**Background**

Job shops that trim and pierce formed sheet parts can't use a flat-bed laser, because the cut has to follow the part. They need an inverted six-axis laser cutting robot: an arm that hangs head down from its own portal over a work table, with the floor round the work left free. We expect to sell 200 a year at a middle price. The control cabinet with its servo drives, the laser source and the chiller stand beside the robot and are not part of this job.

**Goals**

- Carry 20 kg, with its centre of mass up to 100 mm in front of the tool flange and 80 mm off the flange's axis.
- Reach at least 1.5 m from the vertical axis to the wrist centre.
- Cut anywhere on a sheet of 1.1 by 0.7 m, lying 0.55 to 0.75 m above the floor, with the nozzle upright.
- Return to a point within ±0.1 mm.
- Turn the three main axes at 110°/s or more and the wrist axes at 180°/s or more.
- Stay up when the power fails, and know its position after a week switched off.

**Constraints**

- The standing structure fits 3.8 m of width and 3.0 m of height, with 2.1 m free between its legs.
- No single lift on site exceeds 500 kg.
- Tool flange to ISO 9409-1-50-4-M6.
- The cutting head is a 1.5 kW unit of 4.4 kg with four M6 threads on 48 by 52 mm and two 6 mm pin holes 70 mm apart.
- Its fibre is 9 mm thick and may never bend below 200 mm radius. Gas, water and signal lines travel with it.
- 400 V three-phase; two shifts a day, indoors, in metal dust and spatter.
- ISO 10218-1 applies.
- The maker is a machine builder with its own machining, sheet, welding and paint shops. It buys castings, forgings, mouldings, gears, electronics and drives from regional suppliers.

# The design

**1. What the hanging load asks**

The worst pose is the arm stretched level with 20 kg at the limit of its offset. I estimate the links with their drives at 30 kg (upper arm), 40 (elbow), 18 (forearm) and 5 (wrist). The shoulder axis J2 then holds 9.81 × (30×0.37 + 40×0.73 + 18×1.13 + 5×1.56 + 20×1.78) ≈ 1,020 N m. This figure governs the arm.

Reach is 170 mm from J1 to J2, 730 to J3, then √(800² + 210²) = 827 to the wrist centre: 1,727 mm in all.

**2. A beam that must not twist**

With the arm stretched forward, about 1,210 N m twists the beam. A closed 250 mm square tube with 10 mm walls has a torsion constant of 240³ × 10 = 138 million mm⁴. Each half, 1,550 mm long, takes half the moment and turns 0.085 mrad, or 0.16 mm at the table. An open section of the same wall has ⅓ × 960 × 10³ = 0.32 million mm⁴, some 400 times less, so I-beams and channels lose. Sag under 290 kg is FL³/48EI ≈ 0.09 mm. Both recur in the same pose, so they cost accuracy, not repeatability. Column flexing comes on top.

The portal is bolted at the column heads with sixteen M16 bolts. Welded in one piece it would exceed the 500 kg lift. The beam with its plates is about 415 kg: tube 247, mounting plate 66, joint plates 78, the rest ribs, end plates and trays.

**3. Hanging the arm so that it can be exchanged**

Four M16 screws on a 300 mm square hold the base. At J2's 3,000 N m peak, with the shear at the shoulder and the arm's weight, the base takes about 4,300 N m. Across the square's diagonal one screw then sees 4,300 / 0.424 + 700 ≈ 11 kN, little beside the 152 kN proof load of class 12.9. The 30 mm mounting plate warps in welding, so it is faced to 28 mm and its pin holes are cut afterwards in one set-up. One round and one diamond pin locate the arm and tolerate a small pitch error.

**4. Turning 340° without winding up the cables**

A solid reducer with its motor in line at J1 is simpler, but the cables would wrap round the outside. I take a hollow cycloidal reducer with a cable tube of 44 mm bore through it, and set the motor beside it on a 24 to 80 tooth pair of module 2. The trunks are at least 1,080 mm long between clips, so 170° twists them by 157° a metre.

The pair has 0.08 mm of backlash at the 80 mm pitch radius. Divided by 36.75, that is 0.05 mm at full reach.

**5. Links light enough for J2**

A one-sided upper arm carries the elbow. A fork would need a second cheek outside the J3 motor. At about 15 kg it would use 54 of the 80 N m that J2 has left.

The upper arm, elbow, forearm and wrist body are A356-T6. In iron, with the same walls, the upper arm alone would weigh some 24 kg more and put J2 at about 1,107 N m, over its 1,100. The base and turret don't load J2, so they are ductile iron.

All are sand castings. At 200 a year die-casting tools don't pay, and milling from solid can't make the closed hollows. Sand casting asks for 1.3° of draft and 3 mm of stock on machined faces. The upper arm has 10 mm walls, thicker round the two cable openings.

**6. Six drives**

Each motor has a brake and an absolute encoder. Torque is motor × ratio × efficiency (0.8 cycloidal, 0.7 strain wave), or the reducer's rating if lower, rounded down.

| Axis | Needs, N m | Gives, N m | Speed at 3,000 rpm |
|---|---|---|---|
| J1 | acceleration only | 600, peak 1,800 | 147°/s |
| J2 | 1,020 | 1,100 | 124°/s |
| J3 | about 315 | 450 | 149°/s |
| J4 | about 45 | 70 | 216°/s |
| J5 | about 45 | 63 | 225°/s |
| J6 | 20×9.81×0.08 = 16 | 22 | 360°/s |

At J1 the stretched arm has about 160 kg m², so the peak torque reaches 110°/s in 0.17 s. The reducers' own main bearings carry the links; at J5 a ball bearing in the other cheek helps.

**7. A slim wrist with its leads inside**

A J5 motor on the bend axis would stand 176 mm out from the centre plane. Set 165 mm back in the fork and driving by belt, it leaves that side 94 mm deep at the wrist. J4 is also belt-driven, so its shaft can be hollow for the wrist's four leads. A liner that turns with the forearm keeps them off the spinning shaft.

**8. A fibre that won't bend below 200 mm**

That radius doesn't fit inside the arm, whose forearm hub is 172 mm across. The fibre therefore runs outside with the gas, water and signal lines: up a column, along a tray, down to a spring balancer on a boom fixed to the turret, and into the head on an arc of 220 mm. The balancer carries about 1.6 kg (half of 3.1 m at 1 kg/m), barely within its 1.5 to 3, so the lines must be weighed before it is ordered.

The price is a tall arch above the head and a loop that can't follow the full travel of J1, J4 and J6. The controller limits them while the head is fitted, to the ranges that the fibre's test in motion allows.

**9. Stops, dust and lost power**

- J1 to J3 each have a 20 mm pin in a polyurethane sleeve just past the controlled range. A fast overrun bends the pin, which is then replaced.
- O-rings close the grease rooms of J1, J2, J3 and J6, with a lip seal on J1's cable tube. Gaskets close the fork's covers, the elbow's rear cover and the wrist lid. Without its gasket the elbow's cover would let metal dust onto the 400 V plugs behind it. Dust would also pass the leads in the elbow's side outlet and in the liner's front end, so both gaps are packed with non-setting sealing putty (not in the model yet). The leads turn with the liner there and don't rub in it.
- A lithium AA cell in the base keeps the encoders counting: about 2.4 Ah / 0.2 mA = 12,000 h.

**Making**

- Portal and table: S235 tube, sawn; plates thermally cut, welded and painted.
- Castings: machined on seats, bores and threads; then painted with the seats masked.
- Pinion: 16MnCr5. Wheel: 42CrMo4. Both turned, hobbed and hardened.
- Cable tube, J4 shaft and trunnion: turned C45.
- Pressure rings and gaskets: cut flat. Plug bracket: cut and bent.
- Bought: motors, reducers, bearings, belts, pulleys, seals, sealing putty, connectors, balancer, pendant and head.

**Assembly and service**

1. Weld the portal parts; machine the mounting plate.
2. Build the turret with the J1 reducer, base, cable tube, and the J1 and J2 motors.
3. Build the fork with the wrist, then the elbow, and join them. Bolt the upper arm to the turret and the elbow to the upper arm. Once the leads are drawn in, press the putty round them.
4. Anchor the columns, bolt on the beam, lift the arm onto its pins.
5. Fit the boom, head and lines. Check the fibre with an R200 template before the ties are tightened.
6. To change the J4 belt, first push the table aside and let the forearm hang plumb, so that no weight can turn it: J4's brake holds only through this belt. Then remove the rear cover, part two plugs, take off the leads' clip and the liner's steady, slacken the motor and pass the belt over the leads. J4, J5 and J6 must then be zeroed again.

**Check against the brief**

- 20 kg at the stated offset: met for drive torque on all axes but J2, on estimated masses. J2 needs 1,020 of its 1,100 N m before the upper arm is thickened, so the links must be weighed to confirm it. The J4 reducer's bearing, tilted by about 250 N m at rest and more in motion, is to be tested. J1's takes about 1,210 N m at rest and over three times that at J2's peak, to be compared with its supplier's tilting limit.
- Reach 1.5 m: met, 1,727 mm.
- Sheet of 1.1 by 0.7 m: met for reach. At the far corner, 0.55 m up, the wrist centre is at most 1.50 m from J2, which reaches 1.56. With the lines fitted, to be tested.
- ±0.1 mm: to be tested.
- Speeds: met at rated motor speed, 124°/s at J2 and 216°/s at J4 (110 and 180 asked). The intended 150 to 500°/s needs up to about 4,200 rpm, to be tested.
- Power failure: all six motors have brakes; holding the full load is to be tested. Position after a week: met, 12,000 h against 168.
- Width and height: met, 3,600 mm over the feet and about 2.7 m over the lines (3.8 and 3.0 m allowed).
- Between the legs: met, 2,600 mm at the foot plates and 2,110 mm at the narrowest, between the joint plates under the beam; the 10 mm over the 2,100 asked must cover welding errors. With each column 125 mm further in, the beam would be 18 kg lighter, but the joint plates would leave only 2,110 − 250 = 1,860 mm.
- Lifts: met, about 415 kg of 500.
- Tool flange and head: met, with four M6 on a 50 mm circle and a 31.5 mm pilot; the adapter fits the head's 48 by 52 mm threads and 70 mm pins.
- 400 V three-phase: met, all six motors are 400 V types and their power plugs bear 600 V or more.
- Fibre: laid to 200 mm or more; to be tested in motion.
- Dust and ISO 10218-1: to be tested. Whether a stop pin, as it bends, still halts the loaded arm at full speed must first be worked out from its bending energy.
- Two-shift life: missed at the upper arm's cable mouth, and to be tested elsewhere. The mouth is the weak spot, with an estimated ±54 MPa against a fatigue limit near 60. A crack there would drop the elbow and its load, so the wall round the mouth must be thickened, clear of the harness and J2's stop pin, until strain gauges show about ±30 MPa, the twofold margin usual for castings, and its weight counted against J2's spare 80 N m. The model below still lacks this, which holds up its release. J4's 270° also twists the wrist's leads by about 590° a metre along their 456 mm liner; the cable's limit must be found, and J4's range cut if it is lower.
- Price: not costed.

design.py (build123d, millimetres) builds the pieces and their assembly, and ends with product, the parts list, where each made piece names the folder of its shop programs. Its other words: bodies: what moves as one, the first standing still; joins: how the copies of a body hold; joints: a tree, each at 0 in the pose drawn; flexible: thin and springy; couples: gears, screws, belts and cables; cables: drawn only; order: each copy with the way it comes from, and how far; show: about six seconds of the product at work; stands: false if it is held, hung or bolted down; mounted: what a wall, door or bench holds; yearly: how many are made in a year; spec: the ratings, loads, sizes and flows of such a product; drives: what moves each axis; tools: tool points with their payload. Part 1 of 5:

FILE: design.py
"""Six-axis laser cutting robot, hung upside down under a welded portal."""

import math
from functools import cache
from typing import NamedTuple

from build123d import *


UP = (Align.CENTER, Align.CENTER, Align.MIN)
DOWN = (Align.CENTER, Align.CENTER, Align.MAX)
X, Y, Z = Vector(1, 0, 0), Vector(0, 1, 0), Vector(0, 0, 1)
PITCH = {3: 0.5, 4: 0.7, 5: 0.8, 6: 1, 8: 1.25, 10: 1.5, 12: 1.75, 16: 2}
CLEAR = {3: 3.4, 4: 4.5, 5: 5.5, 6: 6.6, 8: 9, 10: 11, 12: 13.5, 16: 17.5}
TAP_DRILL = {3: 2.5, 4: 3.3, 5: 4.2, 6: 5, 8: 6.8, 10: 8.5, 12: 10.2, 16: 14}
SOCKET_HEAD = {3: (5.5, 2.5), 4: (7, 3), 5: (8.5, 4), 6: (10, 5), 8: (13, 6), 10: (16, 8), 12: (18, 10), 16: (24, 14)}
PORT, WIDE_PORT = 8, 14  # grease ports, for DIN 906 plugs; a nipple goes in while a joint is filled
PORT_PITCH, PORT_THREAD, PORT_PLUG = {PORT: 1, WIDE_PORT: 1.5}, {PORT: 11, WIDE_PORT: 14}, {PORT: 8, WIDE_PORT: 10}
STOCK = 3  # on cast faces that are machined
DRAFT = 1.3
LEAD_IN = 0.5
EDGE_BREAK = 0.5  # ground on the cut edges of the large plates and the trays
PLAY = 0.04  # on the diameter of a made spigot in its bore
SLIP = 0.02  # on the diameter of the hole that slides over a dowel
PAST_REAMER = 0.6  # how far the drill goes beyond a reamed depth
CLIP_FOOT = 9  # from a P-clip's screw to its cable
BORED = 100  # the boring head's reach; wider H7 seats get a sizing pass with the end mill


# ---------------------------------------------------------------- machined features
class Holes(NamedTuple):
    """Like holes from one face, whose normal points out of the metal."""
    face: Plane
    at: list
    d: float
    depth: float
    kind: str = "through"  # or "blind", "tapped", "tapped through", "reamed", "port"
    sink: tuple = (0, 0)  # counterbore: diameter, depth


class Bore(NamedTuple):
    """A stepped bore: (diameter, depth of its floor) from the mouth inward. Fits get a lead-in."""
    face: Plane
    steps: list
    fits: tuple = ()
    cored: float = 0  # the hole that the casting brings
    above: float = 0  # cast metal that stands over the mouth


class Skim(NamedTuple):
    """A machined flat: a disc (diameter,) or a rectangle (length, width, corner radius) about the face's origin."""
    face: Plane
    size: tuple
    height: float = 2 * STOCK


class Groove(NamedTuple):
    """For a thin O-ring in a flat seat, about the face's origin."""
    face: Plane
    ring: float  # the O-ring's bore


def facing(origin, normal):
    return Plane(origin, x_dir=Z if abs(normal.X) else X, z_dir=normal)


def top(z):
    return facing((0, 0, z), Z)


def underside(z=0):
    return facing((0, 0, z), -Z)


def polar(radius, angle):
    return radius * math.cos(math.radians(angle)), radius * math.sin(math.radians(angle))


def ring(pcd, count, start=0):
    return [polar(pcd / 2, start + 360 * k / count) for k in range(count)]


def groups(pcd, count, step):
    """Three groups of holes between a cycloidal reducer's crankshafts."""
    return [polar(pcd / 2, 120 * g + step * (k - (count - 1) / 2)) for g in range(3) for k in range(count)]


def corners(u, v):
    return [(u, v), (-u, v), (-u, -v), (u, -v)]


def mating(points):
    """A face's holes as they lie on the face that is laid against it."""
    return [(u, -v) for u, v in points]


def zero_mark(point, normal):
    """One of two dimples that line up across a joint at its zero. They give the motor's turn, and its encoder the rest"""
    return Holes(facing(Vector(point) + normal * 0.5, normal), [(0, 0)], 3, 1.5, "blind")


def revolved(points):
    with BuildPart() as body:
        with BuildSketch(Plane.XZ):
            Polygon(*points, align=None)
        revolve(axis=Axis.Z)
    return body.part


def drill_point(d, z):
    return [(d / 2, z), (0, z - d / 2 / math.tan(math.radians(59)))]


def ream_drill(d):
    return round(d, 1) - (0.25 if d > 13 else 0.2)


def drill(*patterns):
    for holes in patterns:
        r, (sink, deep) = holes.d / 2, holes.sink
        side = [(0, 0), (sink / 2, 0), (sink / 2, -deep), (r, -deep)] if sink else [(0, 0), (r, 0)]
        if holes.kind == "tapped":
            core = TAP_DRILL[holes.d]
            side += [(r, -holes.depth), (core / 2, -holes.depth), *drill_point(core, -holes.depth - 3 * PITCH[holes.d])]
        elif holes.kind == "reamed":
            side += [(r, -holes.depth), (ream_drill(holes.d) / 2, -holes.depth), *drill_point(ream_drill(holes.d), -holes.depth - PAST_REAMER)]
        elif holes.kind == "port":
            core = holes.d - PORT_PITCH[holes.d]
            side += [(r, -PORT_THREAD[holes.d]), (core / 2, -PORT_THREAD[holes.d]), *drill_point(core, -holes.depth)]
        elif holes.kind == "blind":
            side += drill_point(holes.d, -holes.depth)
        else:
            side += [(r, -holes.depth), (0, -holes.depth)]
        cutter = revolved(side)
        with Locations([holes.face.location * Pos(u, v) for u, v in holes.at]):
            add(cutter, mode=Mode.SUBTRACT)


def bore(*bores):
    for seat in bores:
        side, top = [(0, seat.above)], seat.above
        for d, depth in seat.steps:
            side += [(d / 2 + LEAD_IN, top), (d / 2, top - LEAD_IN)] if d in seat.fits else [(d / 2, top)]
            side.append((d / 2, top := -depth))
        add(seat.face * revolved([*side, (0, top)]), mode=Mode.SUBTRACT)


def skim(*flats):
    for flat in flats:
        with BuildSketch(flat.face) as patch:
            Circle(flat.size[0] / 2) if len(flat.size) == 1 else RectangleRounded(*flat.size)
        extrude(patch.sketch, flat.height, dir=flat.face.z_dir, mode=Mode.SUBTRACT)


def groove(*seats):
    for seat in seats:
        with BuildSketch(seat.face) as track:
            Circle((seat.ring + THIN_RING + THIN_GROOVE[0]) / 2)
            Circle((seat.ring + THIN_RING - THIN_GROOVE[0]) / 2, mode=Mode.SUBTRACT)
        extrude(track.sketch, THIN_GROOVE[1], dir=-seat.face.z_dir, mode=Mode.SUBTRACT)


def hull(circles, plane=Plane.XY, inset=0):
    """The face inside a band drawn round circles (u, v, r), which are listed anticlockwise."""
    circles = [(Vector(u, v), r - inset) for u, v, r in circles]
    ways = [math.degrees(math.atan2((b - a).Y, (b - a).X) - math.acos((p - q) / (b - a).length)) for (a, p), (b, q) in zip(circles, circles[1:] + circles[:1])]
    edges = []
    for k, (centre, r) in enumerate(circles):
        sweep = (ways[k] - ways[k - 1]) % 360
        arc = [centre + Vector(*polar(r, ways[k - 1] + sweep * t)) for t in (0, 0.5, 1)]
        after, next_r = circles[(k + 1) % len(circles)]
        edges += [Edge.make_three_point_arc(*arc), Edge.make_line(arc[2], after + Vector(*polar(next_r, ways[k])))]
    return plane * Face(Wire(edges))


def lofted(faces, ruled=False):
    return Solid.make_loft([face.outer_wire() for face in faces], ruled)


def stepped(steps, way, lead=LEAD_IN, nose=()):
    """r and z along a turned outside (way 1) or bore (way -1). steps: (diameter, z where that step ends), from z = 0. Free ends of steps are chamfered.
    nose: length and angle of a cone in place of the last chamfer."""
    points, z = [], 0
    for k, (d, end) in enumerate(steps):
        free = [d > 0 and (j in (-1, len(steps)) or way * (d - steps[j][0]) > 2 * lead) for j in (k - 1, k + 1)]
        points += [(d / 2 - way * lead, z), (d / 2, z + lead)] if free[0] and lead else [(d / 2, z)]
        points += [(d / 2, end - lead), (d / 2 - way * lead, end)] if free[1] and lead else [(d / 2, end)]
        z = end
    if nose:
        points[-2:] = [(d / 2, z - nose[0]), (d / 2 - nose[0] * math.tan(math.radians(nose[1])), z)]
    return points


def sleeve(outside, inside, lead=LEAD_IN, nose=()):
    return revolved(stepped(outside, 1, lead, nose) + stepped(inside, -1, lead)[::-1])


# ---------------------------------------------------------------- axes
# The arm's own frame: x forward, y to its left, z away from the mounting plate.
SHOULDER_OUT, SHOULDER_UP = 170, 450
UPPER_ARM = 730
ELBOW_OFFSET = 210
FOREARM = 800
WRIST = 110  # wrist centre to tool flange
ARM_X = 40  # J1 from the portal's midspan
POSE = {"J1": 22, "J2": -40, "J3": 40, "J4": 52, "J5": -27, "J6": -53}
# Ranges are the controller's. Past 90, J3 would fold the forearm onto the shoulder; with J2 past 45 the controller's zones keep it off the turret and base.
LIMITS = {"J1": (-170, 170), "J2": (-100, 147.5), "J3": (-145, 80), "J4": (-270, 270), "J5": (-150, 140), "J6": (-360, 360)}
# Just past the ranges of J1 to J3 a sleeved pin meets a stop. The sleeve takes a slow overrun; in a fast one the pin bends, and is renewed.
STOP_PIN, STOP_BUFFER, OVERRUN = (20, 65), (26, 25), 2  # diameter and length of each; degrees
BUFFER_BORE = 19.4  # it is stretched over the pin


# ---------------------------------------------------------------- bought drives
class Round(NamedTuple):
    """A sealed plug with a coupling nut."""
    thread: float
    lap: float  # of the nut over the socket
    length: float
    d: float


class Latched(NamedTuple):
    """Two-row crimp housings with a thumb latch, for use under a cover."""
    name: str
    width: float
    height: float
    lap: float  # how far the plug enters
    length: float
    socket: float  # length of the socket


M23, M17, M12, M8 = Round(23, 8, 79, 28), Round(17, 8, 56, 22), Round(12, 7, 70, 21), Round(8, 6, 50, 14)
# Mini-Fit Jr. for power and brakes, Micro-Fit 3.0 for encoders: on the J5 and J6 motors, and for both together in the elbow's gear case
MOTOR_LATCHES = (Latched("4.2 mm pitch, 6 ways, 600 V 9 A", 13.8, 9.6, 9.6, 19.6, 12.8), Latched("3 mm pitch, 8 ways, 5 A", 12.85, 8.3, 6.2, 14, 9.9))
BREAK_LATCHES = (Latched("4.2 mm pitch, 12 ways, 600 V 9 A", 26.4, 9.6, 9.6, 19.6, 23.9), Latched("3 mm pitch, 16 ways, 5 A", 24.85, 8.3, 6.2, 14, 16.9))


class Servo(NamedTuple):
    """AC servo with brake and absolute encoder. Origin on its flange, shaft along +z."""
    name: str
    length: float
    grams: float
    frame: float = 130
    flange: float = 12
    pilot: float = 110
    pcd: float = 145
    screw: int = 8
    shaft: float = 22
    reach: float = 45
    key: float = 6
    end: tuple = (8, 19)  # thread in the shaft's end, and its depth, DIN 332
    grip: float = 19  # from that end to the head of the input gear's screw
    cap: tuple = (76, 16)
    plugs: tuple = (M23, M17)  # power and encoder
    spread: float = 17  # of their sockets from the middle

    @property
    def bolts(self):
        return ring(self.pcd, 4, 45)

    @property
    def end_hole(self):
        return Holes(top(self.reach), [(0, 0)], *self.end, "tapped")

    @property
    def latched(self):
        return self.plugs == MOTOR_LATCHES


SMALL = dict(frame=60, flange=7, pilot=50, pcd=70, screw=5, shaft=14, reach=30, key=5, end=(5, 12.5), grip=7, cap=(42, 18))
SERVO_2KW = Servo("AC servo motor 2 kW 400 V 6 A, 6.4 N m, 130 frame, shaft seal, 24 V brake, 17 bit absolute encoder", 163, 9000)
SERVO_3KW = Servo("AC servo motor 3 kW 400 V 9 A, 9.6 N m, 130 frame, shaft seal, 24 V brake, 17 bit absolute encoder", 170, 11500)
SERVO_1500W = Servo("AC servo motor 1.5 kW 400 V 5 A, 4.8 N m, 130 frame, shaft seal, 24 V brake, 17 bit absolute encoder", 140, 7500)
SERVO_400W = Servo("AC servo motor 400 W 400 V 1.5 A, 1.27 N m, 60 frame, 24 V brake, 17 bit absolute encoder, round sockets", 120, 1600, **SMALL, plugs=(M12, M8), spread=13)
WRIST_400W = Servo("AC servo motor 400 W 400 V 1.5 A, 1.27 N m, 60 frame, 24 V brake, 17 bit absolute encoder, latching sockets", 120, 1600, **SMALL, plugs=MOTOR_LATCHES, spread=11)
SERVO_200W = Servo("AC servo motor 200 W 400 V 1.5 A, 0.64 N m, 60 frame, shaft seal, 24 V brake, 17 bit absolute encoder, latching sockets", 102, 1200, **SMALL, plugs=MOTOR_LATCHES, spread=11)


class Diamond(NamedTuple):
    """A locating pin with a p6 shank. Its head touches its hole on two lands only, so that the holes' pitches may differ by 0.07 or more."""
    d: float
    shank: float  # its length
    head: float  # its length
    across: float  # the lands
    land: float
    flanks: float

    @property
    def name(self):
        return f"diamond locating pin, shank {self.d} p6 x {self.shank}, head {self.across} x {self.head}, lands {self.land}, hardened"


HUB_PIN, OUTPUT_PIN = Diamond(10, 10, 9, 9.97, 2, 7.5), Diamond(4, 6, 4, 3.97, 0.8, 3)


class Reducer(NamedTuple):
    """Closed reducer with its own main bearing and lip seal. Origin under its flange, output toward +z."""
    name: str
    ratio: float
    grams: tuple  # case, output, input
    od: float
    flange: float
    bolts: list
    screw: int
    body: float
    depth: float  # of the body under the flange
    top: float  # of the case
    out: float  # output face
    out_d: float
    out_bolts: list
    out_screw: int
    out_thread: float
    core: float  # room for the input
    dowel: Diamond  # it is pressed into the link on the bench and slides into the output, so that no press loads the main bearing
    dowel_at: list  # the pilot centres the link, and the dowel clocks it

    def dowel_hole(self, seat):
        """In the link's seat for the output."""
        return Holes(seat, mating(self.dowel_at), self.dowel.d, self.dowel.shank, "reamed")


J1_GEAR = Reducer("cycloidal reducer, hollow, size 100, 36.75 to 1, 980 N m, angular contact main bearings", 36.75, (5900, 10900, 2300),
                  250, 25, ring(230, 12, 15), 10, 200, 22, 43, 50, 168, groups(135, 3, 24), 12, 24, 88, HUB_PIN, ring(135, 1, -60))
J2_GEAR = Reducer("cycloidal reducer, size 125, 145 to 1, 1225 N m, angular contact main bearings", 145, (3700, 9700, 500),
                  220, 25, ring(200, 12, 15), 10, 176, 25, 45, 55, 156, groups(120, 4, 21), 12, 24, 40, HUB_PIN, ring(120, 1, 180))
J3_GEAR = Reducer("cycloidal reducer, size 50, 121 to 1, 490 N m, angular contact main bearings", 121, (1800, 4250, 450),
                  160, 18, ring(146, 12), 6, 130, 20, 36, 45, 112, groups(84, 3, 27), 10, 22, 40, HUB_PIN, ring(84, 1, 180))
J4_GEAR = Reducer("strain wave reducer, hollow unit 32, 50 to 1, 76 N m, bore 36, crossed roller bearing", 50, (1360, 2450, 550),
                  147, 11, ring(132, 12), 5, 115, 32.5, 20, 25, 97, ring(72, 12), 5, 10, 54, OUTPUT_PIN, ring(72, 1, 15))
J5_GEAR = Reducer("strain wave reducer, flat unit 25, 80 to 1, 63 N m, crossed roller bearing", 80, (410, 680, 210),
                  110, 8, ring(100, 12, 15), 4, 90, 7, 17, 21, 76, ring(56, 6), 5, 11, 40, OUTPUT_PIN, ring(56, 1, 90))
J6_GEAR = Reducer("strain wave reducer, unit 20, 50 to 1, 25 N m, crossed roller bearing", 50, (320, 510, 150),
                  90, 8, ring(81, 8, 22.5), 4, 72, 3, 28, 34, 56, ring(43, 8, 22.5), 4, 9, 30, OUTPUT_PIN, ring(43, 1, 180))
J6_PILOT = 58
O_RING, O_GROOVE = 2.5, (6.6, 1.9)  # cord; the groove over its pilot's diameter, and its depth
J1_OUTPUT_SEAL, HUB_SEAL = 110, 44  # O-rings round the open centres of the reducers' outputs
THIN_RING, THIN_GROOVE = 1.5, (2, 1.1)  # the wrist's O-rings: cord; width and depth of the groove
WRIST_OUTPUT_SEAL, J6_MOTOR_SEAL, J6_CASE_SEAL = 26, 54, 62


def spigot(pilot):
    """A bought pilot, within h7."""
    return pilot - (0.03 if pilot > 50 else 0.02)


def face_seal(bore_d, floor):
    """The recess for an O-ring in a flat seat; the grease presses the ring against its wall."""
    return bore_d + 2 * O_RING + 0.2, floor + O_GROOVE[1]


def sealed(pilot, depth):
    """The steps of a pilot bore with an O-ring in its mouth."""
    return [(pilot + O_GROOVE[0], O_GROOVE[1]), (pilot, depth)]


# ---------------------------------------------------------------- base
BASE_SIDE, BASE_FLANGE, BASE_TOP = 350, 25, 133
BASE_BOLTS = corners(150, 150)
BASE_DOWELS, BASE_DOWEL = [(150, 110), (-150, -110)], (12, 30)  # a round pin and a diamond pin
BASE_PIN = Diamond(BASE_DOWEL[0], 15, 15, 11.99, 2.5, 9)
DRUM, DRUM_WALL = 346, 11
DECK = (45, 65)  # underside, and the seat of the J1 output
BOX_BACK, BOX_WIDTH, BOX_TOP, BOX_WALL = -240, 180, 122, 14  # connector box
J1_STOP_R, J1_STOP_WIDTH, J1_STOP_TOP = 145.5, 20, 118
J1_PORT_TURN, J1_PORT_Z, J1_PORT_R = -40, 54, 50  # the grease leaves J1 on the reducer's output side, through the deck
TUBE_D, TUBE_BORE, TUBE_PILOT, TUBE_FLANGE = 50, 44, 52, (84, 6)
TUBE_BOLTS = ring(72, 4, 45)
ROOM_TOP = DECK[0] - 2  # the deck's underside as cast
TRUNK_CLIPS = [(-104, 36, -35), (-101, -19, -45)]  # under the deck, for the power and the encoder trunk: x, y, degrees
BOX_FACE = facing((BOX_BACK, 0, BOX_TOP / 2), -X)
BOX_BOLTS = [(u, v) for u in (-54, 54) for v in (-82, 0, 82)]

BASE_SOLE = Skim(facing((0, 0, 0), -Z), (540, 400, 10))
BASE_RELIEF = Skim(facing((BASE_SIDE / 2, 0, 5), -Z), (30, 110, 10))
BASE_UNDER = Skim(facing((0, 0, DECK[0]), -Z), (170,))
BASE_RIM = Skim(facing((0, 0, BASE_TOP), Z), (DRUM + 20,))
BASE_BOX = Skim(BOX_FACE, (160, 220, 10), 10)
BASE_SEAT = Bore(facing((0, 0, DECK[1] + 5), Z), [(J1_GEAR.out_d, 5), face_seal(J1_OUTPUT_SEAL, 5), (TUBE_PILOT, 26)], (J1_GEAR.out_d, TUBE_PILOT), cored=44)
BASE_TUBE_SEAL = Bore(BASE_UNDER.face, sealed(TUBE_PILOT, 0)[:1])
BASE_BOSS = Skim(BASE_SEAT.face, (200,))
BASE_FEET = Holes(facing((0, 0, BASE_FLANGE + 1), Z), BASE_BOLTS, CLEAR[16], BASE_FLANGE + 2, sink=(32, 3))
BASE_VENTS = Holes(facing((0, 0, DECK[1]), Z), ring(244, 4, 20), 8, 26)  # they also hold the casting on the machine
BASE_TO_J1 = Holes(BASE_UNDER.face, J1_GEAR.out_bolts, CLEAR[12], 21)
BASE_TO_TUBE = Holes(BASE_UNDER.face, TUBE_BOLTS, 5, 12, "tapped")
BASE_TO_PLATE = Holes(BOX_FACE, BOX_BOLTS, 5, 11, "tapped")
BASE_EARTH = Holes(BASE_UNDER.face, [(-60, 0)], 6, 11, "tapped")
BASE_TO_CLIPS = Holes(underside(ROOM_TOP), mating([clip[:2] for clip in TRUNK_CLIPS]), 6, 11.5, "tapped")
BASE_TO_DOWEL = J1_GEAR.dowel_hole(top(DECK[1]))
BASE_TO_MOUNT = Holes(BASE_SOLE.face, mating(BASE_DOWELS), BASE_DOWEL[0] + SLIP, 16, "reamed")
BASE_PORT = Holes(Plane((*polar(DRUM / 2 - 0.5, J1_PORT_TURN), J1_PORT_Z), x_dir=Z, z_dir=(*polar(1, J1_PORT_TURN), 0)), [(0, 0)], WIDE_PORT, DRUM / 2 - 2.5 - J1_PORT_R, "port")
BASE_GREASE_WAY = Holes(top(DECK[1]), [polar(J1_PORT_R, J1_PORT_TURN)], 7, DECK[1] - J1_PORT_Z, "blind")
BASE_MARK = zero_mark((171, 0, 118), X)


@cache
def base_outside():
    with BuildPart() as base:
        with BuildSketch(Plane.XY.offset(-STOCK)):
            RectangleRounded(BASE_SIDE, BASE_SIDE, 16)
        extrude(amount=BASE_FLANGE + STOCK, taper=DRAFT)
        with Locations((0, 0, BASE_FLANGE - 1)):
            Cone(DRUM / 2, DRUM / 2 - 2.5, BASE_TOP + STOCK - BASE_FLANGE + 1, align=UP)
        with BuildSketch(Plane.XY.offset(-STOCK)):
            with Locations((BOX_BACK + 54.5, 0)):
                RectangleRounded(120, BOX_WIDTH + 6, 6)
        extrude(amount=BOX_TOP + STOCK, taper=DRAFT)
        inner = DRUM / 2 - DRUM_WALL
        add(revolved([(0, DECK[1] + 8), (94, DECK[1] + 8), (98, DECK[1] - 4), (inner - 9, DECK[1] - 4), (inner - 3, DECK[1] + 2), (inner, BASE_TOP + 10), (0, BASE_TOP + 10)]), mode=Mode.SUBTRACT)
        with BuildSketch(Plane.XY.offset(DECK[1] - 6)):  # stop lug, just past the J1 range
            with Locations((-J1_STOP_R - 5, 0)):
                RectangleRounded(34, J1_STOP_WIDTH + 3, 5)
        extrude(amount=J1_STOP_TOP - DECK[1] + 6, taper=DRAFT)
        with BuildSketch(Plane.XY.offset(DECK[1] - 6)):  # rib over the grease way
            with Locations(polar(128, J1_PORT_TURN)):
                RectangleRounded(72, 26, 5, rotation=J1_PORT_TURN)
        extrude(amount=8, taper=DRAFT)
    return base.part


@cache
def base_room():
    """Under the deck, through the tunnel and out at the connector box."""
    with BuildPart() as room:
        with Locations((0, 0, -40)):
            Cone(152, 148, ROOM_TOP + 40, align=UP)
        fillet(room.edges().sort_by(Axis.Z)[-1], 8)
        with Locations((0, 0, DECK[0] - 3)):
            Cone(BASE_SEAT.cored / 2, BASE_SEAT.cored / 2 - 2, 60, align=UP)
        with BuildSketch(BOX_FACE.offset(45)):
            RectangleRounded(BOX_TOP - 2 * BOX_WALL, BOX_WIDTH - 2 * BOX_WALL, 10)
        extrude(amount=-110)
        with BuildSketch(facing((BOX_BACK + 60, 0, 29), X)):
            RectangleRounded(26, 100, 8)
        extrude(amount=50)
    return room.part


def make_base():
    with BuildPart() as base:
        add(base_outside())
        add(base_room(), mode=Mode.SUBTRACT)
        skim(BASE_SOLE, BASE_RELIEF, BASE_UNDER, BASE_RIM, BASE_BOSS, BASE_BOX)
        bore(BASE_SEAT, BASE_TUBE_SEAL)
        drill(BASE_FEET, BASE_VENTS, BASE_TO_J1, BASE_TO_TUBE, BASE_TO_PLATE, BASE_EARTH, BASE_TO_CLIPS, BASE_TO_DOWEL, BASE_TO_MOUNT, BASE_PORT, BASE_GREASE_WAY, BASE_MARK)
    return base.part


# ---------------------------------------------------------------- turret
RING_R, RING_UNDER, RING_TOP = 197, BASE_TOP + 2, 160
J1_SEAT = DECK[1] + J1_GEAR.out
DOME = [(106, RING_TOP + 12), (102, 192), (56, 194)]  # r, z: the roof of the J1 gear chamber, which runs on under the hood
TRAY_BACK, TRAY_FRONT, TRAY_SIDE, TRAY_TOP, TRAY_WALL = -194, 20, 194, 245, 12
MODULE, PINION_TEETH, WHEEL_TEETH = 2, 24, 80
J1_MOTOR_R, J1_MOTOR_TURN, J1_MOTOR_Z = MODULE * (PINION_TEETH + WHEEL_TEETH) / 2, 215, 205
HUB2_R = 128
SEAM = -139  # the turret's face toward the upper arm
J2_SEAT, J2_MOTOR_Y, HOOD_FLOOR = -110, -62, -69
HOOD_FOOT, HOOD_WALL = (188, 118), 11  # the hood's foot in the middle and at the seam
HOOD_ROUND = 6  # of its edges toward the upper arm
HOOD_SWELL = 4  # how far its middle stands out beyond the hub
TRUNK_CLIP_Y, TRUNK_CLIP_Z = (27, -30), 320  # on the hood's back wall, for the power and the encoder trunk
HOOD_CUT = [(127, RING_TOP + 8), (126, 240), (116, 298), (70, 352), (15, 404), (-38, 470), (-55, 520), (-58, 630)]  # y, z
HOOD_END = (113, 286)  # y of the inside of its end wall, and z of that wall's rim
HOOD_NICHE, HOOD_NOTCH = [(90, 214, 32), (168, 287, 22), (80, 296, 22)], (50, 212, 90, 56)  # the notch lets the harness in from the tray: x, z, length, height
HOOD_WINDOW = (106, 264, 34)
J2_STOP, J2_STOP_Y = (114, 300), SEAM + 2  # one pin, which the arm's back or its front meets
POINTER = (175, 126, 17)  # pad for the J1 zero mark: inner radius, z, degrees
TRAY_WINDOW = (-88, 200, 140, 50)  # x, z, length, height
SIDE_BOLTS = corners(82, 30)

J1_MOTOR_FACE = Plane((*polar(J1_MOTOR_R, J1_MOTOR_TURN), J1_MOTOR_Z), x_dir=(*polar(1, J1_MOTOR_TURN), 0), z_dir=Z)
J2_MOTOR_FACE = facing((SHOULDER_OUT, J2_MOTOR_Y, SHOULDER_UP), Y)
J1_FACE = facing((0, 0, J1_SEAT), -Z)
J2_FACE = facing((SHOULDER_OUT, J2_SEAT, SHOULDER_UP), -Y)
TURRET_SOLE = Skim(J1_FACE, (280,))
TURRET_J1 = Bore(J1_FACE, [*sealed(J1_GEAR.body, 23), (180, 64), (78, 77.5), (72, 85.5), (56, 95)], (J1_GEAR.body, 78, 72), cored=46)
TURRET_PAD = Skim(J1_MOTOR_FACE, (172,))
TURRET_PINION = Bore(J1_MOTOR_FACE, [*sealed(SERVO_2KW.pilot, 7), (104, 59)], (SERVO_2KW.pilot,))
TURRET_SEAM = Skim(J2_FACE.offset(J2_SEAT - SEAM), (700, 700, 10))
TURRET_J2 = Bore(TURRET_SEAM.face, [(226, J2_SEAT - SEAM)])
TURRET_J2_PILOT = Bore(J2_FACE, sealed(J2_GEAR.body, 26), (J2_GEAR.body,), cored=100)
TURRET_J2_PAD = Skim(J2_MOTOR_FACE, (172,))
TURRET_J2_MOTOR = Bore(J2_MOTOR_FACE, sealed(SERVO_3KW.pilot, 23), (SERVO_3KW.pilot,), cored=100)
TURRET_SIDES = [Skim(facing((TRAY_WINDOW[0], side * TRAY_SIDE, TRAY_WINDOW[1]), Y * side), (260, 150, 10)) for side in (-1, 1)]
TURRET_TO_J1 = Holes(J1_FACE, J1_GEAR.bolts, 10, 18, "tapped")
TURRET_TO_STOPS = [Holes(facing((J1_STOP_R, 0, RING_UNDER), -Z), [(0, 0)], STOP_PIN[0], 30, "reamed"), Holes(facing((J2_STOP[0], J2_STOP_Y, J2_STOP[1]), -Y), [(0, 0)], STOP_PIN[0], 35, "reamed")]
TURRET_VENTS = Holes(underside(RING_UNDER - 1), [polar(150, -angle) for angle in (95, 130, 165, 270)], 8, 36)  # they also hold the casting on the machine
TURRET_TO_J1_MOTOR = Holes(J1_MOTOR_FACE, SERVO_2KW.bolts, 8, 16, "tapped")
TURRET_TO_J2 = Holes(J2_FACE, J2_GEAR.bolts, 10, 19, "tapped")
TURRET_TO_J2_MOTOR = Holes(J2_MOTOR_FACE, SERVO_3KW.bolts, 8, 12, "tapped")
TURRET_TO_SIDES = [Holes(side.face, SIDE_BOLTS, 6, TRAY_WALL + 2, "tapped through") for side in TURRET_SIDES]
TURRET_PORTS = [Holes(top(193), [polar(78, 150)], PORT, 15, "port"), Holes(J2_MOTOR_FACE, [(0, -76)], PORT, 23, "port")]  # J1 in, under the reducer as it hangs; J2 out
TURRET_EARTH_PAD = Skim(facing((-35, 114, 196), Z), (32,))
TURRET_EARTH = Holes(TURRET_EARTH_PAD.face, [(0, 0)], 6, 11, "tapped")
TURRET_TO_CLIP = Holes(facing((-8, -130, 190), Z), [(0, 0)], 6, 12, "tapped")
TURRET_TO_TRUNKS = [Holes(Plane((SHOULDER_OUT - HUB2_R - HOOD_SWELL * (1 - abs(y / SEAM)), y, TRUNK_CLIP_Z), x_dir=Z, z_dir=(SEAM, math.copysign(HOOD_SWELL, y), 0)), [(0, 0)], 6, HOOD_WALL + 2, "tapped through")
                    for y in TRUNK_CLIP_Y]
HUB2_FACE = Skim(TURRET_SEAM.face, (2 * HUB2_R + 90,))
TURRET_MARKS = [zero_mark((RING_R, 0, POINTER[1] + 5), X), zero_mark((SHOULDER_OUT + HUB2_R, SEAM + 6, SHOULDER_UP), X)]


def hood_section(y, wall=0):
    """A drop that leans from the ring out to the J2 barrel."""
    fall = (y / SEAM) ** 2
    r, foot = HUB2_R + HOOD_SWELL * (1 - (fall if wall else abs(y / SEAM))), HOOD_FOOT[0] + (HOOD_FOOT[1] - HOOD_FOOT[0]) * fall
    low = RING_TOP + (24 if wall else 2)
    lean = 0.7 * (low - RING_TOP)
    return hull([(SHOULDER_OUT - r + 20, low, 20), (foot - 20 + lean, low, 20), (SHOULDER_OUT, SHOULDER_UP, r)], facing((0, y, 0), -Y), wall)


def chamber_roof():
    return revolved([(0, RING_TOP), (DOME[0][0], RING_TOP), *DOME, (0, DOME[-1][1])])


@cache
def turret_outside():
    with BuildPart() as hood:
        add([lofted([hood_section(side * y) for y in (0, (STOCK - SEAM) / 2, STOCK - SEAM)]) for side in (-1, 1)])
        with BuildSketch(Plane.YZ):
            with BuildLine():
                Spline(*HOOD_CUT)
                Polyline(HOOD_CUT[-1], (200, HOOD_CUT[-1][1]), (200, 100), (HOOD_CUT[0][0], 100), HOOD_CUT[0])
            make_face()
        extrude(amount=400, dir=X, mode=Mode.SUBTRACT)
        extrude(hull(HOOD_NICHE, facing((0, HOOD_FLOOR - 17, 0), -Y)), 60, taper=-2, mode=Mode.SUBTRACT)
        fillet(hood.faces().sort_by(Axis.Y)[0].edges(), HOOD_ROUND)
    with BuildPart() as turret:
        with BuildSketch(Plane.XZ) as ring_section:
            Polygon((0, J1_SEAT - STOCK), (128, J1_SEAT - STOCK), (130, RING_UNDER), (RING_R, RING_UNDER), (RING_R, RING_TOP), (130, RING_TOP + 8), *DOME, (50, J1_MOTOR_Z), (0, J1_MOTOR_Z), align=None)
            fillet(ring_section.vertices().group_by(Axis.X)[-1].sort_by(Axis.Y)[-1], 7)
        revolve(axis=Axis.Z)
        with BuildSketch(Plane.XZ.rotated((0, 0, -POINTER[2] / 2))):
            Polygon(POINTER[:2], (RING_R, POINTER[1]), (RING_R, RING_UNDER), (POINTER[0], RING_UNDER), align=None)
        revolve(axis=Axis.Z, revolution_arc=POINTER[2])
        with BuildSketch(Plane.XY.offset(RING_TOP - 16)) as tray:
            with Locations(((TRAY_BACK + TRAY_FRONT) / 2, 0)):
                RectangleRounded(TRAY_FRONT - TRAY_BACK, 2 * (TRAY_SIDE + 2.5), 6)
        extrude(amount=14)
        with BuildSketch(Plane.XY.offset(RING_TOP - 2)):
            add(tray.sketch.moved(Pos(0, 0, 16 - RING_TOP)))
            with Locations((TRAY_BACK + TRAY_WALL + 150, 0)):
                RectangleRounded(300, 2 * (TRAY_SIDE - TRAY_WALL), 12, mode=Mode.SUBTRACT)
        extrude(amount=TRAY_TOP - RING_TOP + 2)
        with BuildSketch(facing((TRAY_WINDOW[0], TRAY_SIDE - 20, TRAY_WINDOW[1]), Y), facing((TRAY_WINDOW[0], -TRAY_SIDE - 10, TRAY_WINDOW[1]), Y)):
            RectangleRounded(*TRAY_WINDOW[2:], 15)
        extrude(amount=30, mode=Mode.SUBTRACT)
        with Locations((*polar(J1_MOTOR_R, J1_MOTOR_TURN), RING_UNDER + 2)):  # pad for the J1 motor
            Cone(68, 66, 40, align=UP)
        with BuildSketch(J1_MOTOR_FACE.offset(STOCK)):
            RectangleRounded(SERVO_2KW.frame + 2, SERVO_2KW.frame + 2, 20)
        extrude(amount=-STOCK - 48)
        with Locations(TURRET_TO_CLIP.face, TURRET_EARTH_PAD.face.offset(STOCK)):
            Cone(12, 11, 34, align=DOWN)
        add(hood.part)
        with BuildSketch(facing((SHOULDER_OUT + 22, SEAM - STOCK, SHOULDER_UP + HUB2_R + 10), Y)):  # lug for a user's bracket
            RectangleRounded(24, 48, 6)
        extrude(amount=25)
        with BuildSketch(facing((HOOD_NOTCH[0], HOOD_FLOOR - 18, HOOD_NOTCH[1]), -Y)):
            RectangleRounded(*HOOD_NOTCH[2:], 10)
        extrude(amount=60, taper=-2, mode=Mode.SUBTRACT)
        add(chamber_roof())
        niche_floor = facing((0, HOOD_FLOOR - 16, 0), -Y)
        extrude(hull([(*J2_STOP, 24), (J2_STOP[0] + 10, J2_STOP[1] + 28, 24)], niche_floor), niche_floor.origin.Y - J2_STOP_Y, taper=2)  # boss for the J2 stop pin
        with Locations(niche_floor), Locations((HOOD_NICHE[1][0] + 22, HOOD_NICHE[1][1])):  # bead at the niche's tip
            Cone(9, 7, 50, align=UP)
    return turret.part


@cache
def turret_rooms():
    """The hood's inside with its window and the J2 bores, and the J1 gear chamber."""
    with BuildPart() as hood:
        add(lofted([hood_section(y, HOOD_WALL) for y in (HOOD_FLOOR, -24, 22, 68, HOOD_END[0])]))
        add(chamber_roof(), mode=Mode.SUBTRACT)
        with Locations(J2_MOTOR_FACE.offset(STOCK)):  # pad for the J2 motor
            Cone(86, 85, 12, align=DOWN, mode=Mode.SUBTRACT)
        with BuildSketch(facing((0, HOOD_END[0] - 1, 0), -Y)):
            add(hood_section(HOOD_END[0], HOOD_WALL + 0.5).transform_shape(facing((0, HOOD_END[0], 0), -Y).forward_transform))
            split(bisect_by=Plane((0, HOOD_END[1], 0), z_dir=Y))
        extrude(amount=-30)
        with BuildSketch(facing((HOOD_WINDOW[0], -40, HOOD_WINDOW[1]), -Y)):
            Circle(HOOD_WINDOW[2])
        extrude(amount=47)
        add(J2_FACE * revolved([(0, -55), (50, -55), (50, -23), (84, -23), (84, STOCK), (109, STOCK), (110, 40), (0, 40)]))
    chamber = J1_FACE * revolved([(0, 10), (96, 10), (96, -20), (86, -20), (86, -61), (33, -61), (32, -74), (23, -74), (23, -100), (0, -100)])
    return hood.part, chamber


def make_turret():
    with BuildPart() as turret:
        add(turret_outside())
        add(list(turret_rooms()), mode=Mode.SUBTRACT)
        skim(TURRET_SOLE, TURRET_PAD, HUB2_FACE, TURRET_J2_PAD, TURRET_EARTH_PAD, *TURRET_SIDES)
        bore(TURRET_J1, TURRET_PINION, TURRET_J2, TURRET_J2_PILOT, TURRET_J2_MOTOR)
        drill(TURRET_TO_J1, *TURRET_TO_STOPS, TURRET_VENTS, TURRET_TO_J1_MOTOR, TURRET_TO_J2, TURRET_TO_J2_MOTOR, *TURRET_TO_SIDES, TURRET_TO_CLIP, *TURRET_TO_TRUNKS, TURRET_EARTH, *TURRET_PORTS, *TURRET_MARKS)
    return turret.part


# ---------------------------------------------------------------- upper arm: J2 at its origin, J3 at z = UPPER_ARM
HUB3_R = 85
ARM_IN, ARM_OUT, ARM_DISH = SEAM - 2, -185, -180
ARM_WALL = 10
ARM_FRONT = [(HUB2_R, 0), (104, 130), (69, 280), (54, 420), (57, 570), (77, 670), (HUB3_R, UPPER_ARM)]  # x, z
ARM_BACK = [(-HUB2_R, 0), (-120, 130), (-110, 280), (-106, 420), (-100, 570), (-HUB3_R, UPPER_ARM)]
ARM_INSIDE = [(ARM_IN + 5.5, 95), (-169, 200), (-192, 300), (-193, 400), (-177, 510), (-149, 610), (ARM_IN + 5.5, 680)]  # y, z
ARM_OUTSIDE = [(ARM_OUT, 10), (-203, 110), (-246, 200), (-265, 300), (-263, 410), (-245, 520), (-213, 620), (-191, 700), (ARM_OUT, 770)]
ARM_MOUTH = [(-70, 140, 28), (22, 140, 28), (-32, 206, 44)]  # where the harness goes in
ARM_HOLLOW = [(-40, 165, 40), (5, 165, 40), (130, 605, 10), (-72, 605, 10), (-52, 375, 50)]  # it narrows toward the hubs, so that the walls thicken beside the mouth and round the exit
ARM_BOSS = facing((0, -273, 300), -Y)  # for a user's hose clip
ARM_LUGS = [(-268, 472, 14, 44, 26), (-149, 626, 56, 26, 20)]  # for a user's hose clamp and under the J3 stop block: y, z, reach in x, width, height
ARM_EXIT, ARM_EXIT_D = Plane((-99.5, -194, 575), x_dir=Y, z_dir=(-1, 0, math.tan(math.radians(5)))), 40  # where the harness leaves the back wall
ARM_EXIT_WALL = 15  # what the hollow leaves of the back wall there
J3_STOP_R, J3_STOP_TURN = 104, 48  # of the pin in the elbow
J3_SEAT = -115
J2_OUT, J3_OUT = J2_SEAT - J2_GEAR.out, J3_SEAT - J3_GEAR.out

ARM_FACES = [Skim(facing((0, ARM_IN, 0), Y), (2 * HUB2_R + 110,), 10), Skim(facing((0, ARM_IN, UPPER_ARM), Y), (2 * HUB3_R + 90,), 8)]
ARM_J2 = Bore(ARM_FACES[0].face, [(226, 7), (182, 17), (J2_GEAR.out_d, ARM_IN - J2_OUT), face_seal(HUB_SEAL, ARM_IN - J2_OUT)], (J2_GEAR.out_d,))
ARM_J3 = Bore(ARM_FACES[1].face, [(136, 12), (J3_GEAR.out_d, ARM_IN - J3_OUT), face_seal(HUB_SEAL, ARM_IN - J3_OUT)], (J3_GEAR.out_d,))
ARM_DISHES = [Skim(facing((0, ARM_DISH, 0), -Y), (184,), 26), Skim(facing((0, ARM_DISH, UPPER_ARM), -Y), (124,), 22)]
ARM_TO_J2 = Holes(ARM_DISHES[0].face, J2_GEAR.out_bolts, CLEAR[12], J2_OUT - ARM_DISH + 1)
ARM_TO_J3 = Holes(ARM_DISHES[1].face, J3_GEAR.out_bolts, CLEAR[10], J3_OUT - ARM_DISH + 1)
ARM_HOLDS = [Holes(facing((0, -177, 190), -Y), [(-60, 0), (0, 0)], 8, 18), Holes(facing((0, -135, 605), Y), [(-30, 0), (30, 0)], 8, 92)]  # they hold the casting on the machine
HOLD_PAD = (16, 8)  # the first two are drilled through the mouth, from flat pads on the sloping wall: diameter, height
ARM_PORTS = [Holes(dish.face, [(0, 0)], PORT, out - ARM_DISH, "port") for dish, out in zip(ARM_DISHES, (J2_OUT, J3_OUT))]  # J2 in; J3 in
ARM_TO_CLIP = Holes(facing((-24, -204, 143), -Y), [(0, 0)], 6, 12, "tapped")
ARM_EARTH_PAD = Skim(facing((8, -206, 141), -Y), (30,))
ARM_EARTH = Holes(ARM_EARTH_PAD.face, [(0, 0)], 6, 11, "tapped")
ARM_TO_DOWELS = [gear.dowel_hole(seat.face.offset(out - ARM_IN)) for gear, seat, out in ((J2_GEAR, ARM_J2, J2_OUT), (J3_GEAR, ARM_J3, J3_OUT))]
ARM_TO_STOP = Holes(ARM_FACES[1].face, [polar(J3_STOP_R, 90 + 32 * k) for k in (-1, 0, 1)], 12, 22, "tapped")
ARM_TO_CAP = Holes(facing((17, ARM_OUT, -108), -Y), [(0, 0)], 8, 12, "tapped")
ARM_MARKS = [zero_mark((HUB2_R, ARM_IN - 8, 0), X), zero_mark((-HUB3_R, ARM_IN - 8, UPPER_ARM), -X)]


def arm_outline(wall=0):
    front, back = [(x - wall, z) for x, z in ARM_FRONT], [(x + wall, z) for x, z in ARM_BACK]
    with BuildSketch(Plane.XZ) as outline:
        with BuildLine():
            Spline(*front, tangents=((0, 1), (0, 1)))
            Spline(*back, tangents=((0, 1), (0, 1)))
            ThreePointArc(front[0], (0, wall - HUB2_R), back[0])
            ThreePointArc(front[-1], (0, UPPER_ARM + HUB3_R - wall), back[-1])
        make_face()
    return outline.sketch


def arm_bow(x, wall=0):
    """The arm seen from the front, at x from the parting."""
    less = wall + abs(x) * math.tan(math.radians(DRAFT))
    inside, outside = [(y - less, z) for y, z in ARM_INSIDE], [(y + less, z) for y, z in ARM_OUTSIDE]
    with BuildSketch(Plane.YZ.offset(x)) as bow:
        with BuildLine():
            Spline(*inside, tangents=((0, 1), (0, 1)))
            Spline(*outside, tangents=((0, 1), (0, 1)))
            Polyline(inside[0], (inside[0][0], -200), (outside[0][0], -200), outside[0])
            Polyline(inside[-1], (inside[-1][0], 900), (outside[-1][0], 900), outside[-1])
        make_face()
    return bow.sketch.face()


def arm_body(wall):
    with BuildPart() as body:
        extrude(arm_outline(wall), 300, dir=-Y)
        add(lofted([arm_bow(x, wall) for x in (-140, 0, 140)], ruled=True), mode=Mode.INTERSECT)
    return body.part


def rim_edges(part, outline, across):
    """The edges of a part that run along the outline it was extruded from."""
    rim, flat = outline.wire(), outline.face().center()
    drop = lambda p: p - across * (p - flat).dot(across)
    return [e for e in part.edges() if abs(e.tangent_at(0.5).dot(across)) < 0.9 and all(rim.distance_to(drop(e @ t)) < 0.01 for t in (0.2, 0.5, 0.8))]


@cache
def upper_arm_outside():
    with BuildPart() as arm:
        add(arm_body(0))
        fillet(rim_edges(arm.part, arm_outline(), Y), 7)
        with Locations(ARM_BOSS):
            Cone(13, 9, 18, align=DOWN)
        for y, z, reach, width, height in ARM_LUGS:
            with BuildSketch(Plane.YZ):
                with Locations((y, z)):
                    RectangleRounded(width, height, 6)
            extrude(amount=reach, taper=DRAFT, both=True)
    return arm.part

@cache
def upper_arm_room():
    with BuildPart() as room:
        add(arm_body(ARM_WALL))
        extrude(hull(ARM_HOLLOW, facing((0, 0, 0), -Y)), 300, mode=Mode.INTERSECT)
        extrude(hull(ARM_MOUTH, facing((0, -197, 0), -Y)), 120)
        extrude(hull([(0, -28, 11), (0, 0, 11)], ARM_TO_CLIP.face), 70, dir=Y, mode=Mode.SUBTRACT)  # pad for the harness clip
        extrude(hull([(0, -26, 11), (0, 0, 11)], ARM_EARTH_PAD.face.offset(STOCK)), 75, dir=Y, mode=Mode.SUBTRACT)
        with Locations(ARM_EXIT):
            Cylinder(ARM_EXIT_D / 2, 50)
        with Locations(ARM_HOLDS[0].face), Locations(ARM_HOLDS[0].at):
            Cone(HOLD_PAD[0] / 2, HOLD_PAD[0] / 2 + 1, HOLD_PAD[1], align=UP)
            Cone(HOLD_PAD[0] / 2 + 1, HOLD_PAD[0] / 2, HOLD_PAD[1], align=DOWN, mode=Mode.SUBTRACT)
    return room.part


def make_upper_arm():
    with BuildPart() as arm:
        add(upper_arm_outside())
        add(upper_arm_room(), mode=Mode.SUBTRACT)
        skim(*ARM_FACES, *ARM_DISHES, ARM_EARTH_PAD)
        bore(ARM_J2, ARM_J3)
        drill(ARM_TO_J2, ARM_TO_J3, *ARM_HOLDS, *ARM_PORTS, ARM_TO_CLIP, ARM_EARTH, *ARM_TO_DOWELS, ARM_TO_STOP, ARM_TO_CAP, *ARM_MARKS)
    return arm.part


# ---------------------------------------------------------------- elbow: J3 at its origin, J4 along x at z = ELBOW_OFFSET
BARREL_R, ELBOW_WALL = 80, 7
J4_SEAT, ELBOW_BACK, BULKHEAD = 150, -255, (-220, -208)
J3_MOTOR_Y, J3_BARREL_R = -78, 90
BELT_PITCH, BELT_WIDTH, SMALL_PULLEY, J4_PULLEY, J4_BELT, J5_BELT = 5, 9, 24, 40, 80, 90  # teeth
J4_CENTRES, J5_CENTRES = 119.32, BELT_PITCH * (J5_BELT - SMALL_PULLEY) / 2
J4_MOTOR_Z = ELBOW_OFFSET - J4_CENTRES
# Outlines across J4, as circles: y, z, radius
GEAR_CASE = [(0, ELBOW_OFFSET, 86), (-72, 236, 57), (-91, 162, 38), (-41, 62, 22), (0, 62, 24), (41, 62, 22)]
BARREL_REAR = [(0, ELBOW_OFFSET, 84), (-70, 235, 56), (-84, 172, 42), (0, 190, 65)]
BARREL_FRONT = [(0, ELBOW_OFFSET, BARREL_R - 1), (-14, 214, 67), (-15, 202, 65), (0, 206, 76)]
BARREL_TAPER_X, NECK_BLEND = 90, 12
ELBOW_CUT = [(-20, -110), (-18, 0), (-4, 80), (30, 136), (46, 220)]  # y, z
HARNESS_PORT = (-78, 160)
LEAD_WAY, WAY_D, WAY_WALL = (-76, 174), 32, 10  # y, z of the way through the bulkhead; it and the outlet take four leads in a grommet
GUARD_SEAT, GUARD_BOSS = 44, (60, 10)  # for the J4 shaft's guard, on the bulkhead's front: diameter, height
BRACKET_Z, BRACKET_BOLTS = 214, [(20, -12), (20, 12)]  # of the wrist's plug break
ARCH_TURN, ARCH_CLIP, ARCH_POST = 50, (41, 14), 60  # the wrist's leads leave J4 at this angle; their clip's radius and size, and its post
ELBOW_BOLTS = [(0, 290), (-108, 272), (-123, 162), (-45, 46), (45, 46), (79, 200)]  # y, z


def on_back(points):
    """y, z on the elbow as seen on a face that looks toward -x from the J4 axis."""
    return [(z - ELBOW_OFFSET, y) for y, z in points]


J3_FACE = facing((0, J3_SEAT, 0), -Y)
J3_MOTOR_FACE = facing((0, J3_MOTOR_Y, 0), Y)
J4_FACE = facing((J4_SEAT, 0, ELBOW_OFFSET), X)
J4_MOTOR_FACE = facing((BULKHEAD[0], 0, J4_MOTOR_Z), -X)
ELBOW_J3_FACE = Skim(J3_FACE, (2 * J3_BARREL_R + 4,))
ELBOW_J3 = Bore(J3_FACE, sealed(J3_GEAR.body, 21), (J3_GEAR.body,), cored=100)
ELBOW_J3_PAD = Skim(J3_MOTOR_FACE, (165,))
ELBOW_J3_MOTOR = Bore(J3_MOTOR_FACE, sealed(SERVO_1500W.pilot, 17), (SERVO_1500W.pilot,), cored=100)
ELBOW_FRONT = Skim(J4_FACE, (2 * BARREL_R + 10,))
ELBOW_J4 = Bore(J4_FACE, [(J4_GEAR.body, 42)], (J4_GEAR.body,), cored=106)
ELBOW_REAR = Skim(facing((ELBOW_BACK, 0, ELBOW_OFFSET), -X), (370, 290, 10))
ELBOW_PADS = [Skim(J4_MOTOR_FACE, (76, 98, 6)), Skim(facing((BULKHEAD[0], 0, ELBOW_OFFSET), -X), (102,))]
ELBOW_BEARING = Bore(ELBOW_PADS[1].face, [(47, 9.5), (GUARD_SEAT, BULKHEAD[1] - BULKHEAD[0] + GUARD_BOSS[1] + 1)], (47, GUARD_SEAT), cored=36)
CASE_FLOOR, CASE_WALL = BULKHEAD[0] - 2, 12  # as cast
J4_PLATE_BOLTS = corners(18, 39)
ELBOW_TO_J3 = Holes(J3_FACE, J3_GEAR.bolts, 6, 15, "tapped")
ELBOW_TO_J3_MOTOR = Holes(J3_MOTOR_FACE, SERVO_1500W.bolts, 8, 17, "tapped")
ELBOW_TO_J4 = Holes(J4_FACE, J4_GEAR.bolts, 5, 12, "tapped")
ELBOW_TO_PLATE = Holes(J4_MOTOR_FACE, J4_PLATE_BOLTS, 5, 13, "tapped through")
STEADY_SPREAD, STEADY_POST = 44, 40
ELBOW_TO_STEADY = Holes(ELBOW_PADS[1].face, [(0, -STEADY_SPREAD), (0, STEADY_SPREAD)], 4, 13, "tapped through")
ELBOW_EARTH = Holes(ELBOW_PADS[1].face, [(33, -28)], 6, 13, "tapped through")
ELBOW_TO_BREAK = Holes(facing((CASE_FLOOR, HARNESS_PORT[0], BRACKET_Z), -X), BRACKET_BOLTS, 4, 15, "tapped through")
ARCH_FACE = ELBOW_PADS[1].face.rotated((90 - ARCH_TURN, 0, 0))  # its x runs along the leads
ELBOW_TO_POST = Holes(ARCH_FACE, [(ARCH_CLIP[0], ARCH_CLIP[1] / 2 + CLIP_FOOT)], 6, 13, "tapped through")
ELBOW_PORT = Holes(facing((0, -88, 4 - J3_BARREL_R), -Z), [(0, 0)], PORT, 33, "port")  # J3 out
ELBOW_TO_COVER = Holes(ELBOW_REAR.face, on_back(ELBOW_BOLTS), 5, 12, "tapped")
ELBOW_WAY = Bore(facing((BULKHEAD[0] - STOCK, *LEAD_WAY), -X), [(WAY_D + 10, STOCK + BULKHEAD[1] - BULKHEAD[0] - WAY_WALL), (WAY_D, 16)])
ELBOW_ACCESS = Holes(facing((BULKHEAD[0] - 8.25, 0, ELBOW_OFFSET + GEAR_CASE[0][2] + 1), Z), [(0, 0)], 8, 15, "tapped through")  # to the J4 pulley's set screw
ELBOW_HOLDS = Holes(facing((0, -68, 0), -Y), [(-62, 92), (-8, 106)], 8, 92)  # they hold the casting on the machine
ELBOW_OUTLET = Bore(facing((-130, BARREL_R + 5, ELBOW_OFFSET), Y), [(WAY_D, 16)])  # for the J3 and J4 motors' leads
J3_STOP = polar(J3_STOP_R, J3_STOP_TURN)
ELBOW_TO_STOP = Holes(facing((J3_STOP[0], J3_SEAT + 3, J3_STOP[1]), -Y), [(0, 0)], STOP_PIN[0], 38, "reamed")
ELBOW_TO_BRACKET = Holes(facing((-89, -115, 215), -Y), [(0, -19), (0, 19)], 6, 9, "tapped")  # for a user's wire feeder or valves
ELBOW_MARKS = [zero_mark((-J3_BARREL_R + 6, J3_SEAT + 6, 0), -X), zero_mark((J4_SEAT - 5, 0, ELBOW_OFFSET + BARREL_R), Z)]


def neck_section(y, wall=0):
    fall = (y / 66) ** 2
    return hull([(0, 0, J3_BARREL_R + 2 - 2 * fall), (116 - 12 * fall, ELBOW_OFFSET - 22, 28), (-48 + 6 * fall, ELBOW_OFFSET - 22, 28)], facing((0, y, 0), -Y), wall)


def barrel_flank(wall=0):
    return lofted([hull(circles, Plane.YZ.offset(x), wall) for x, circles in ((BULKHEAD[1], BARREL_REAR), (BARREL_TAPER_X, BARREL_FRONT))], ruled=True)


@cache
def elbow_outside():
    with BuildPart() as neck:
        add(lofted([neck_section(y) for y in (-66, -33, 0, 33, 66)]))
        fillet(neck.faces().sort_by(Axis.Y)[0].edges(), 10)
        with BuildSketch(Plane.YZ.offset(-150)):
            with BuildLine():
                Spline(*ELBOW_CUT)
                Polyline(ELBOW_CUT[-1], (100, ELBOW_CUT[-1][1]), (100, ELBOW_CUT[0][1]), ELBOW_CUT[0])
            make_face()
        extrude(amount=400, dir=X, mode=Mode.SUBTRACT)
    with BuildPart() as elbow:
        add(J4_FACE * revolved([(0, STOCK + 2), (BARREL_R, STOCK - 0.5), (BARREL_R, BULKHEAD[1] - J4_SEAT), (0, BULKHEAD[1] - J4_SEAT)]))
        add(neck.part)
        fillet(elbow.edges(Select.NEW), NECK_BLEND)
        add(barrel_flank())
        extrude(hull(GEAR_CASE, Plane.YZ.offset(BULKHEAD[1])), BULKHEAD[1] - ELBOW_BACK + STOCK, dir=-X)
        add(J3_FACE * revolved([(0, STOCK), (J3_BARREL_R - 7, STOCK), (J3_BARREL_R - 1, -62), (0, -62)]))
        extrude(hull([(*J3_STOP, 22), (*polar(70, J3_STOP_TURN), 26)], facing((0, ELBOW_TO_STOP.face.origin.Y + 54, 0), -Y)), 54, taper=2)  # boss for the J3 stop pin
        with Locations(ELBOW_TO_BRACKET.face), Locations(ELBOW_TO_BRACKET.at):
            Cone(8, 6.5, 12, align=DOWN)
    return elbow.part


@cache
def elbow_rooms():
    """The way from the gear case to the J4 reducer, and the J3 motor's pocket."""
    inner = BARREL_R - ELBOW_WALL
    with BuildPart() as neck:
        add(lofted([neck_section(y, ELBOW_WALL + 1) for y in (-57, -42, -27)]))
        with Locations(J3_FACE):
            Cylinder(J3_BARREL_R, 300, mode=Mode.SUBTRACT)
        with Locations((10, 0, 0)):
            Box(100, 200, 180, align=(Align.MIN, Align.CENTER, Align.MIN), mode=Mode.INTERSECT)
    with BuildPart() as room:
        add(J4_FACE * revolved([(0, 40), (ELBOW_J4.cored / 2, 40), (ELBOW_J4.cored / 2, -34), (inner, -46), (inner, BULKHEAD[1] - J4_SEAT), (0, BULKHEAD[1] - J4_SEAT)]))
        add(barrel_flank(ELBOW_WALL + 1))
        add(neck.part)
        with Locations(facing((BULKHEAD[1], 0, ELBOW_OFFSET), X)):
            Cone(GUARD_BOSS[0] / 2, GUARD_BOSS[0] / 2 - 1, GUARD_BOSS[1], align=UP, mode=Mode.SUBTRACT)
            Cylinder(ELBOW_BEARING.cored / 2, 40)
        with BuildSketch(J4_MOTOR_FACE.offset(10)):
            RectangleRounded(SERVO_400W.frame + 6, SERVO_400W.frame + 3, 10)
        extrude(amount=-30)
        extrude(hull(GEAR_CASE, Plane.YZ.offset(CASE_FLOOR), CASE_WALL), 50, dir=-X)
    pocket = J3_FACE * revolved([(0, 40), (60, 40), (61, -18), (50, -18), (50, -40), (83, -40), (84, -160), (0, -160)])
    return room.part, pocket


def make_elbow():
    with BuildPart() as elbow:
        add(elbow_outside())
        add(list(elbow_rooms()), mode=Mode.SUBTRACT)
        skim(ELBOW_J3_FACE, ELBOW_J3_PAD, ELBOW_FRONT, ELBOW_REAR, *ELBOW_PADS)
        bore(ELBOW_J3, ELBOW_J3_MOTOR, ELBOW_J4, ELBOW_BEARING, ELBOW_WAY, ELBOW_OUTLET)
        drill(ELBOW_TO_J3, ELBOW_TO_J3_MOTOR, ELBOW_TO_J4, ELBOW_TO_PLATE, ELBOW_TO_COVER, ELBOW_ACCESS, ELBOW_HOLDS, ELBOW_TO_STEADY, ELBOW_EARTH, ELBOW_PORT,
              ELBOW_TO_BREAK, ELBOW_TO_POST, ELBOW_TO_STOP, ELBOW_TO_BRACKET, *ELBOW_MARKS)
    return elbow.part


# ---------------------------------------------------------------- forearm: along x, J5 at x = FOREARM
SKIRT_R, SKIRT_X, WEB = 86, J4_SEAT + 2, (J4_SEAT + J4_GEAR.out, 187)
FORK, CHEEK_WALL, COVER_X = 47, 6, FOREARM - 245  # half the gap between the cheeks
J5_MOTOR_X, J5_WALL = FOREARM - J5_CENTRES, -56
BRIDGE = [(J5_MOTOR_X, 0, 48), (J5_MOTOR_X - 44, 0, 23)]  # it holds the J5 motor
PLUG_BAY = [(J5_MOTOR_X, 0, 38), (BRIDGE[1][0], 0, 16)]
PASSAGE, PASSAGE_Y = (60, 11, 5), 59  # from the cable cheek's hollow to its pocket


class Cheek(NamedTuple):
    side: int
    crown: list  # x, distance of the outer face from the axis
    edge: list  # x, half the height
    end: float  # radius about J5
    seat: float  # of its cover
    floor: float  # of its pocket
    lid: float  # the cover's height
    boss: float  # radius round the cover's screws


DRIVE_CHEEK = Cheek(-1, [(165, 68), (215, 103), (275, 121), (350, 116), (450, 101), (COVER_X + 5, 90)], [(165, 44), (230, 63), (330, 63), (450, 56), (COVER_X, 54)], 66, 70, 2 - J5_WALL, 23, 7.5)
CABLE_CHEEK = Cheek(1, [(165, 68), (215, 85), (275, 89), (350, 86), (450, 80), (COVER_X + 5, 78)], [(165, 44), (230, 58), (330, 58), (450, 54), (COVER_X, 52)], 55, 70, 58, 14, 10)
CHEEKS = (DRIVE_CHEEK, CABLE_CHEEK)
CHEEK_WINDOWS = (270, 450)
COVER_BOLTS = [(x - FOREARM, z) for x in (COVER_X + 12, FOREARM - 80) for z in (-44, 44)]
J5_PLATE_BOLTS = corners(42, 33)
LINER_PILOT = 56

FOREARM_END = Skim(facing((SKIRT_X, 0, 0), -X), (2 * SKIRT_R + 10,))
FOREARM_J4 = Bore(FOREARM_END.face, [(151, 16), (119, 19.5), (J4_GEAR.out_d, WEB[0] - SKIRT_X), (LINER_PILOT + 6, WEB[0] - SKIRT_X + 3), (LINER_PILOT, 40)], (J4_GEAR.out_d, LINER_PILOT), cored=48)
FOREARM_WEB = Skim(facing((WEB[1], 0, 0), X), (86,), 4)
FOREARM_TO_J4 = Holes(facing((WEB[0], 0, 0), -X), J4_GEAR.out_bolts, CLEAR[5], 13)
FOREARM_TO_DOWEL = J4_GEAR.dowel_hole(FOREARM_TO_J4.face)
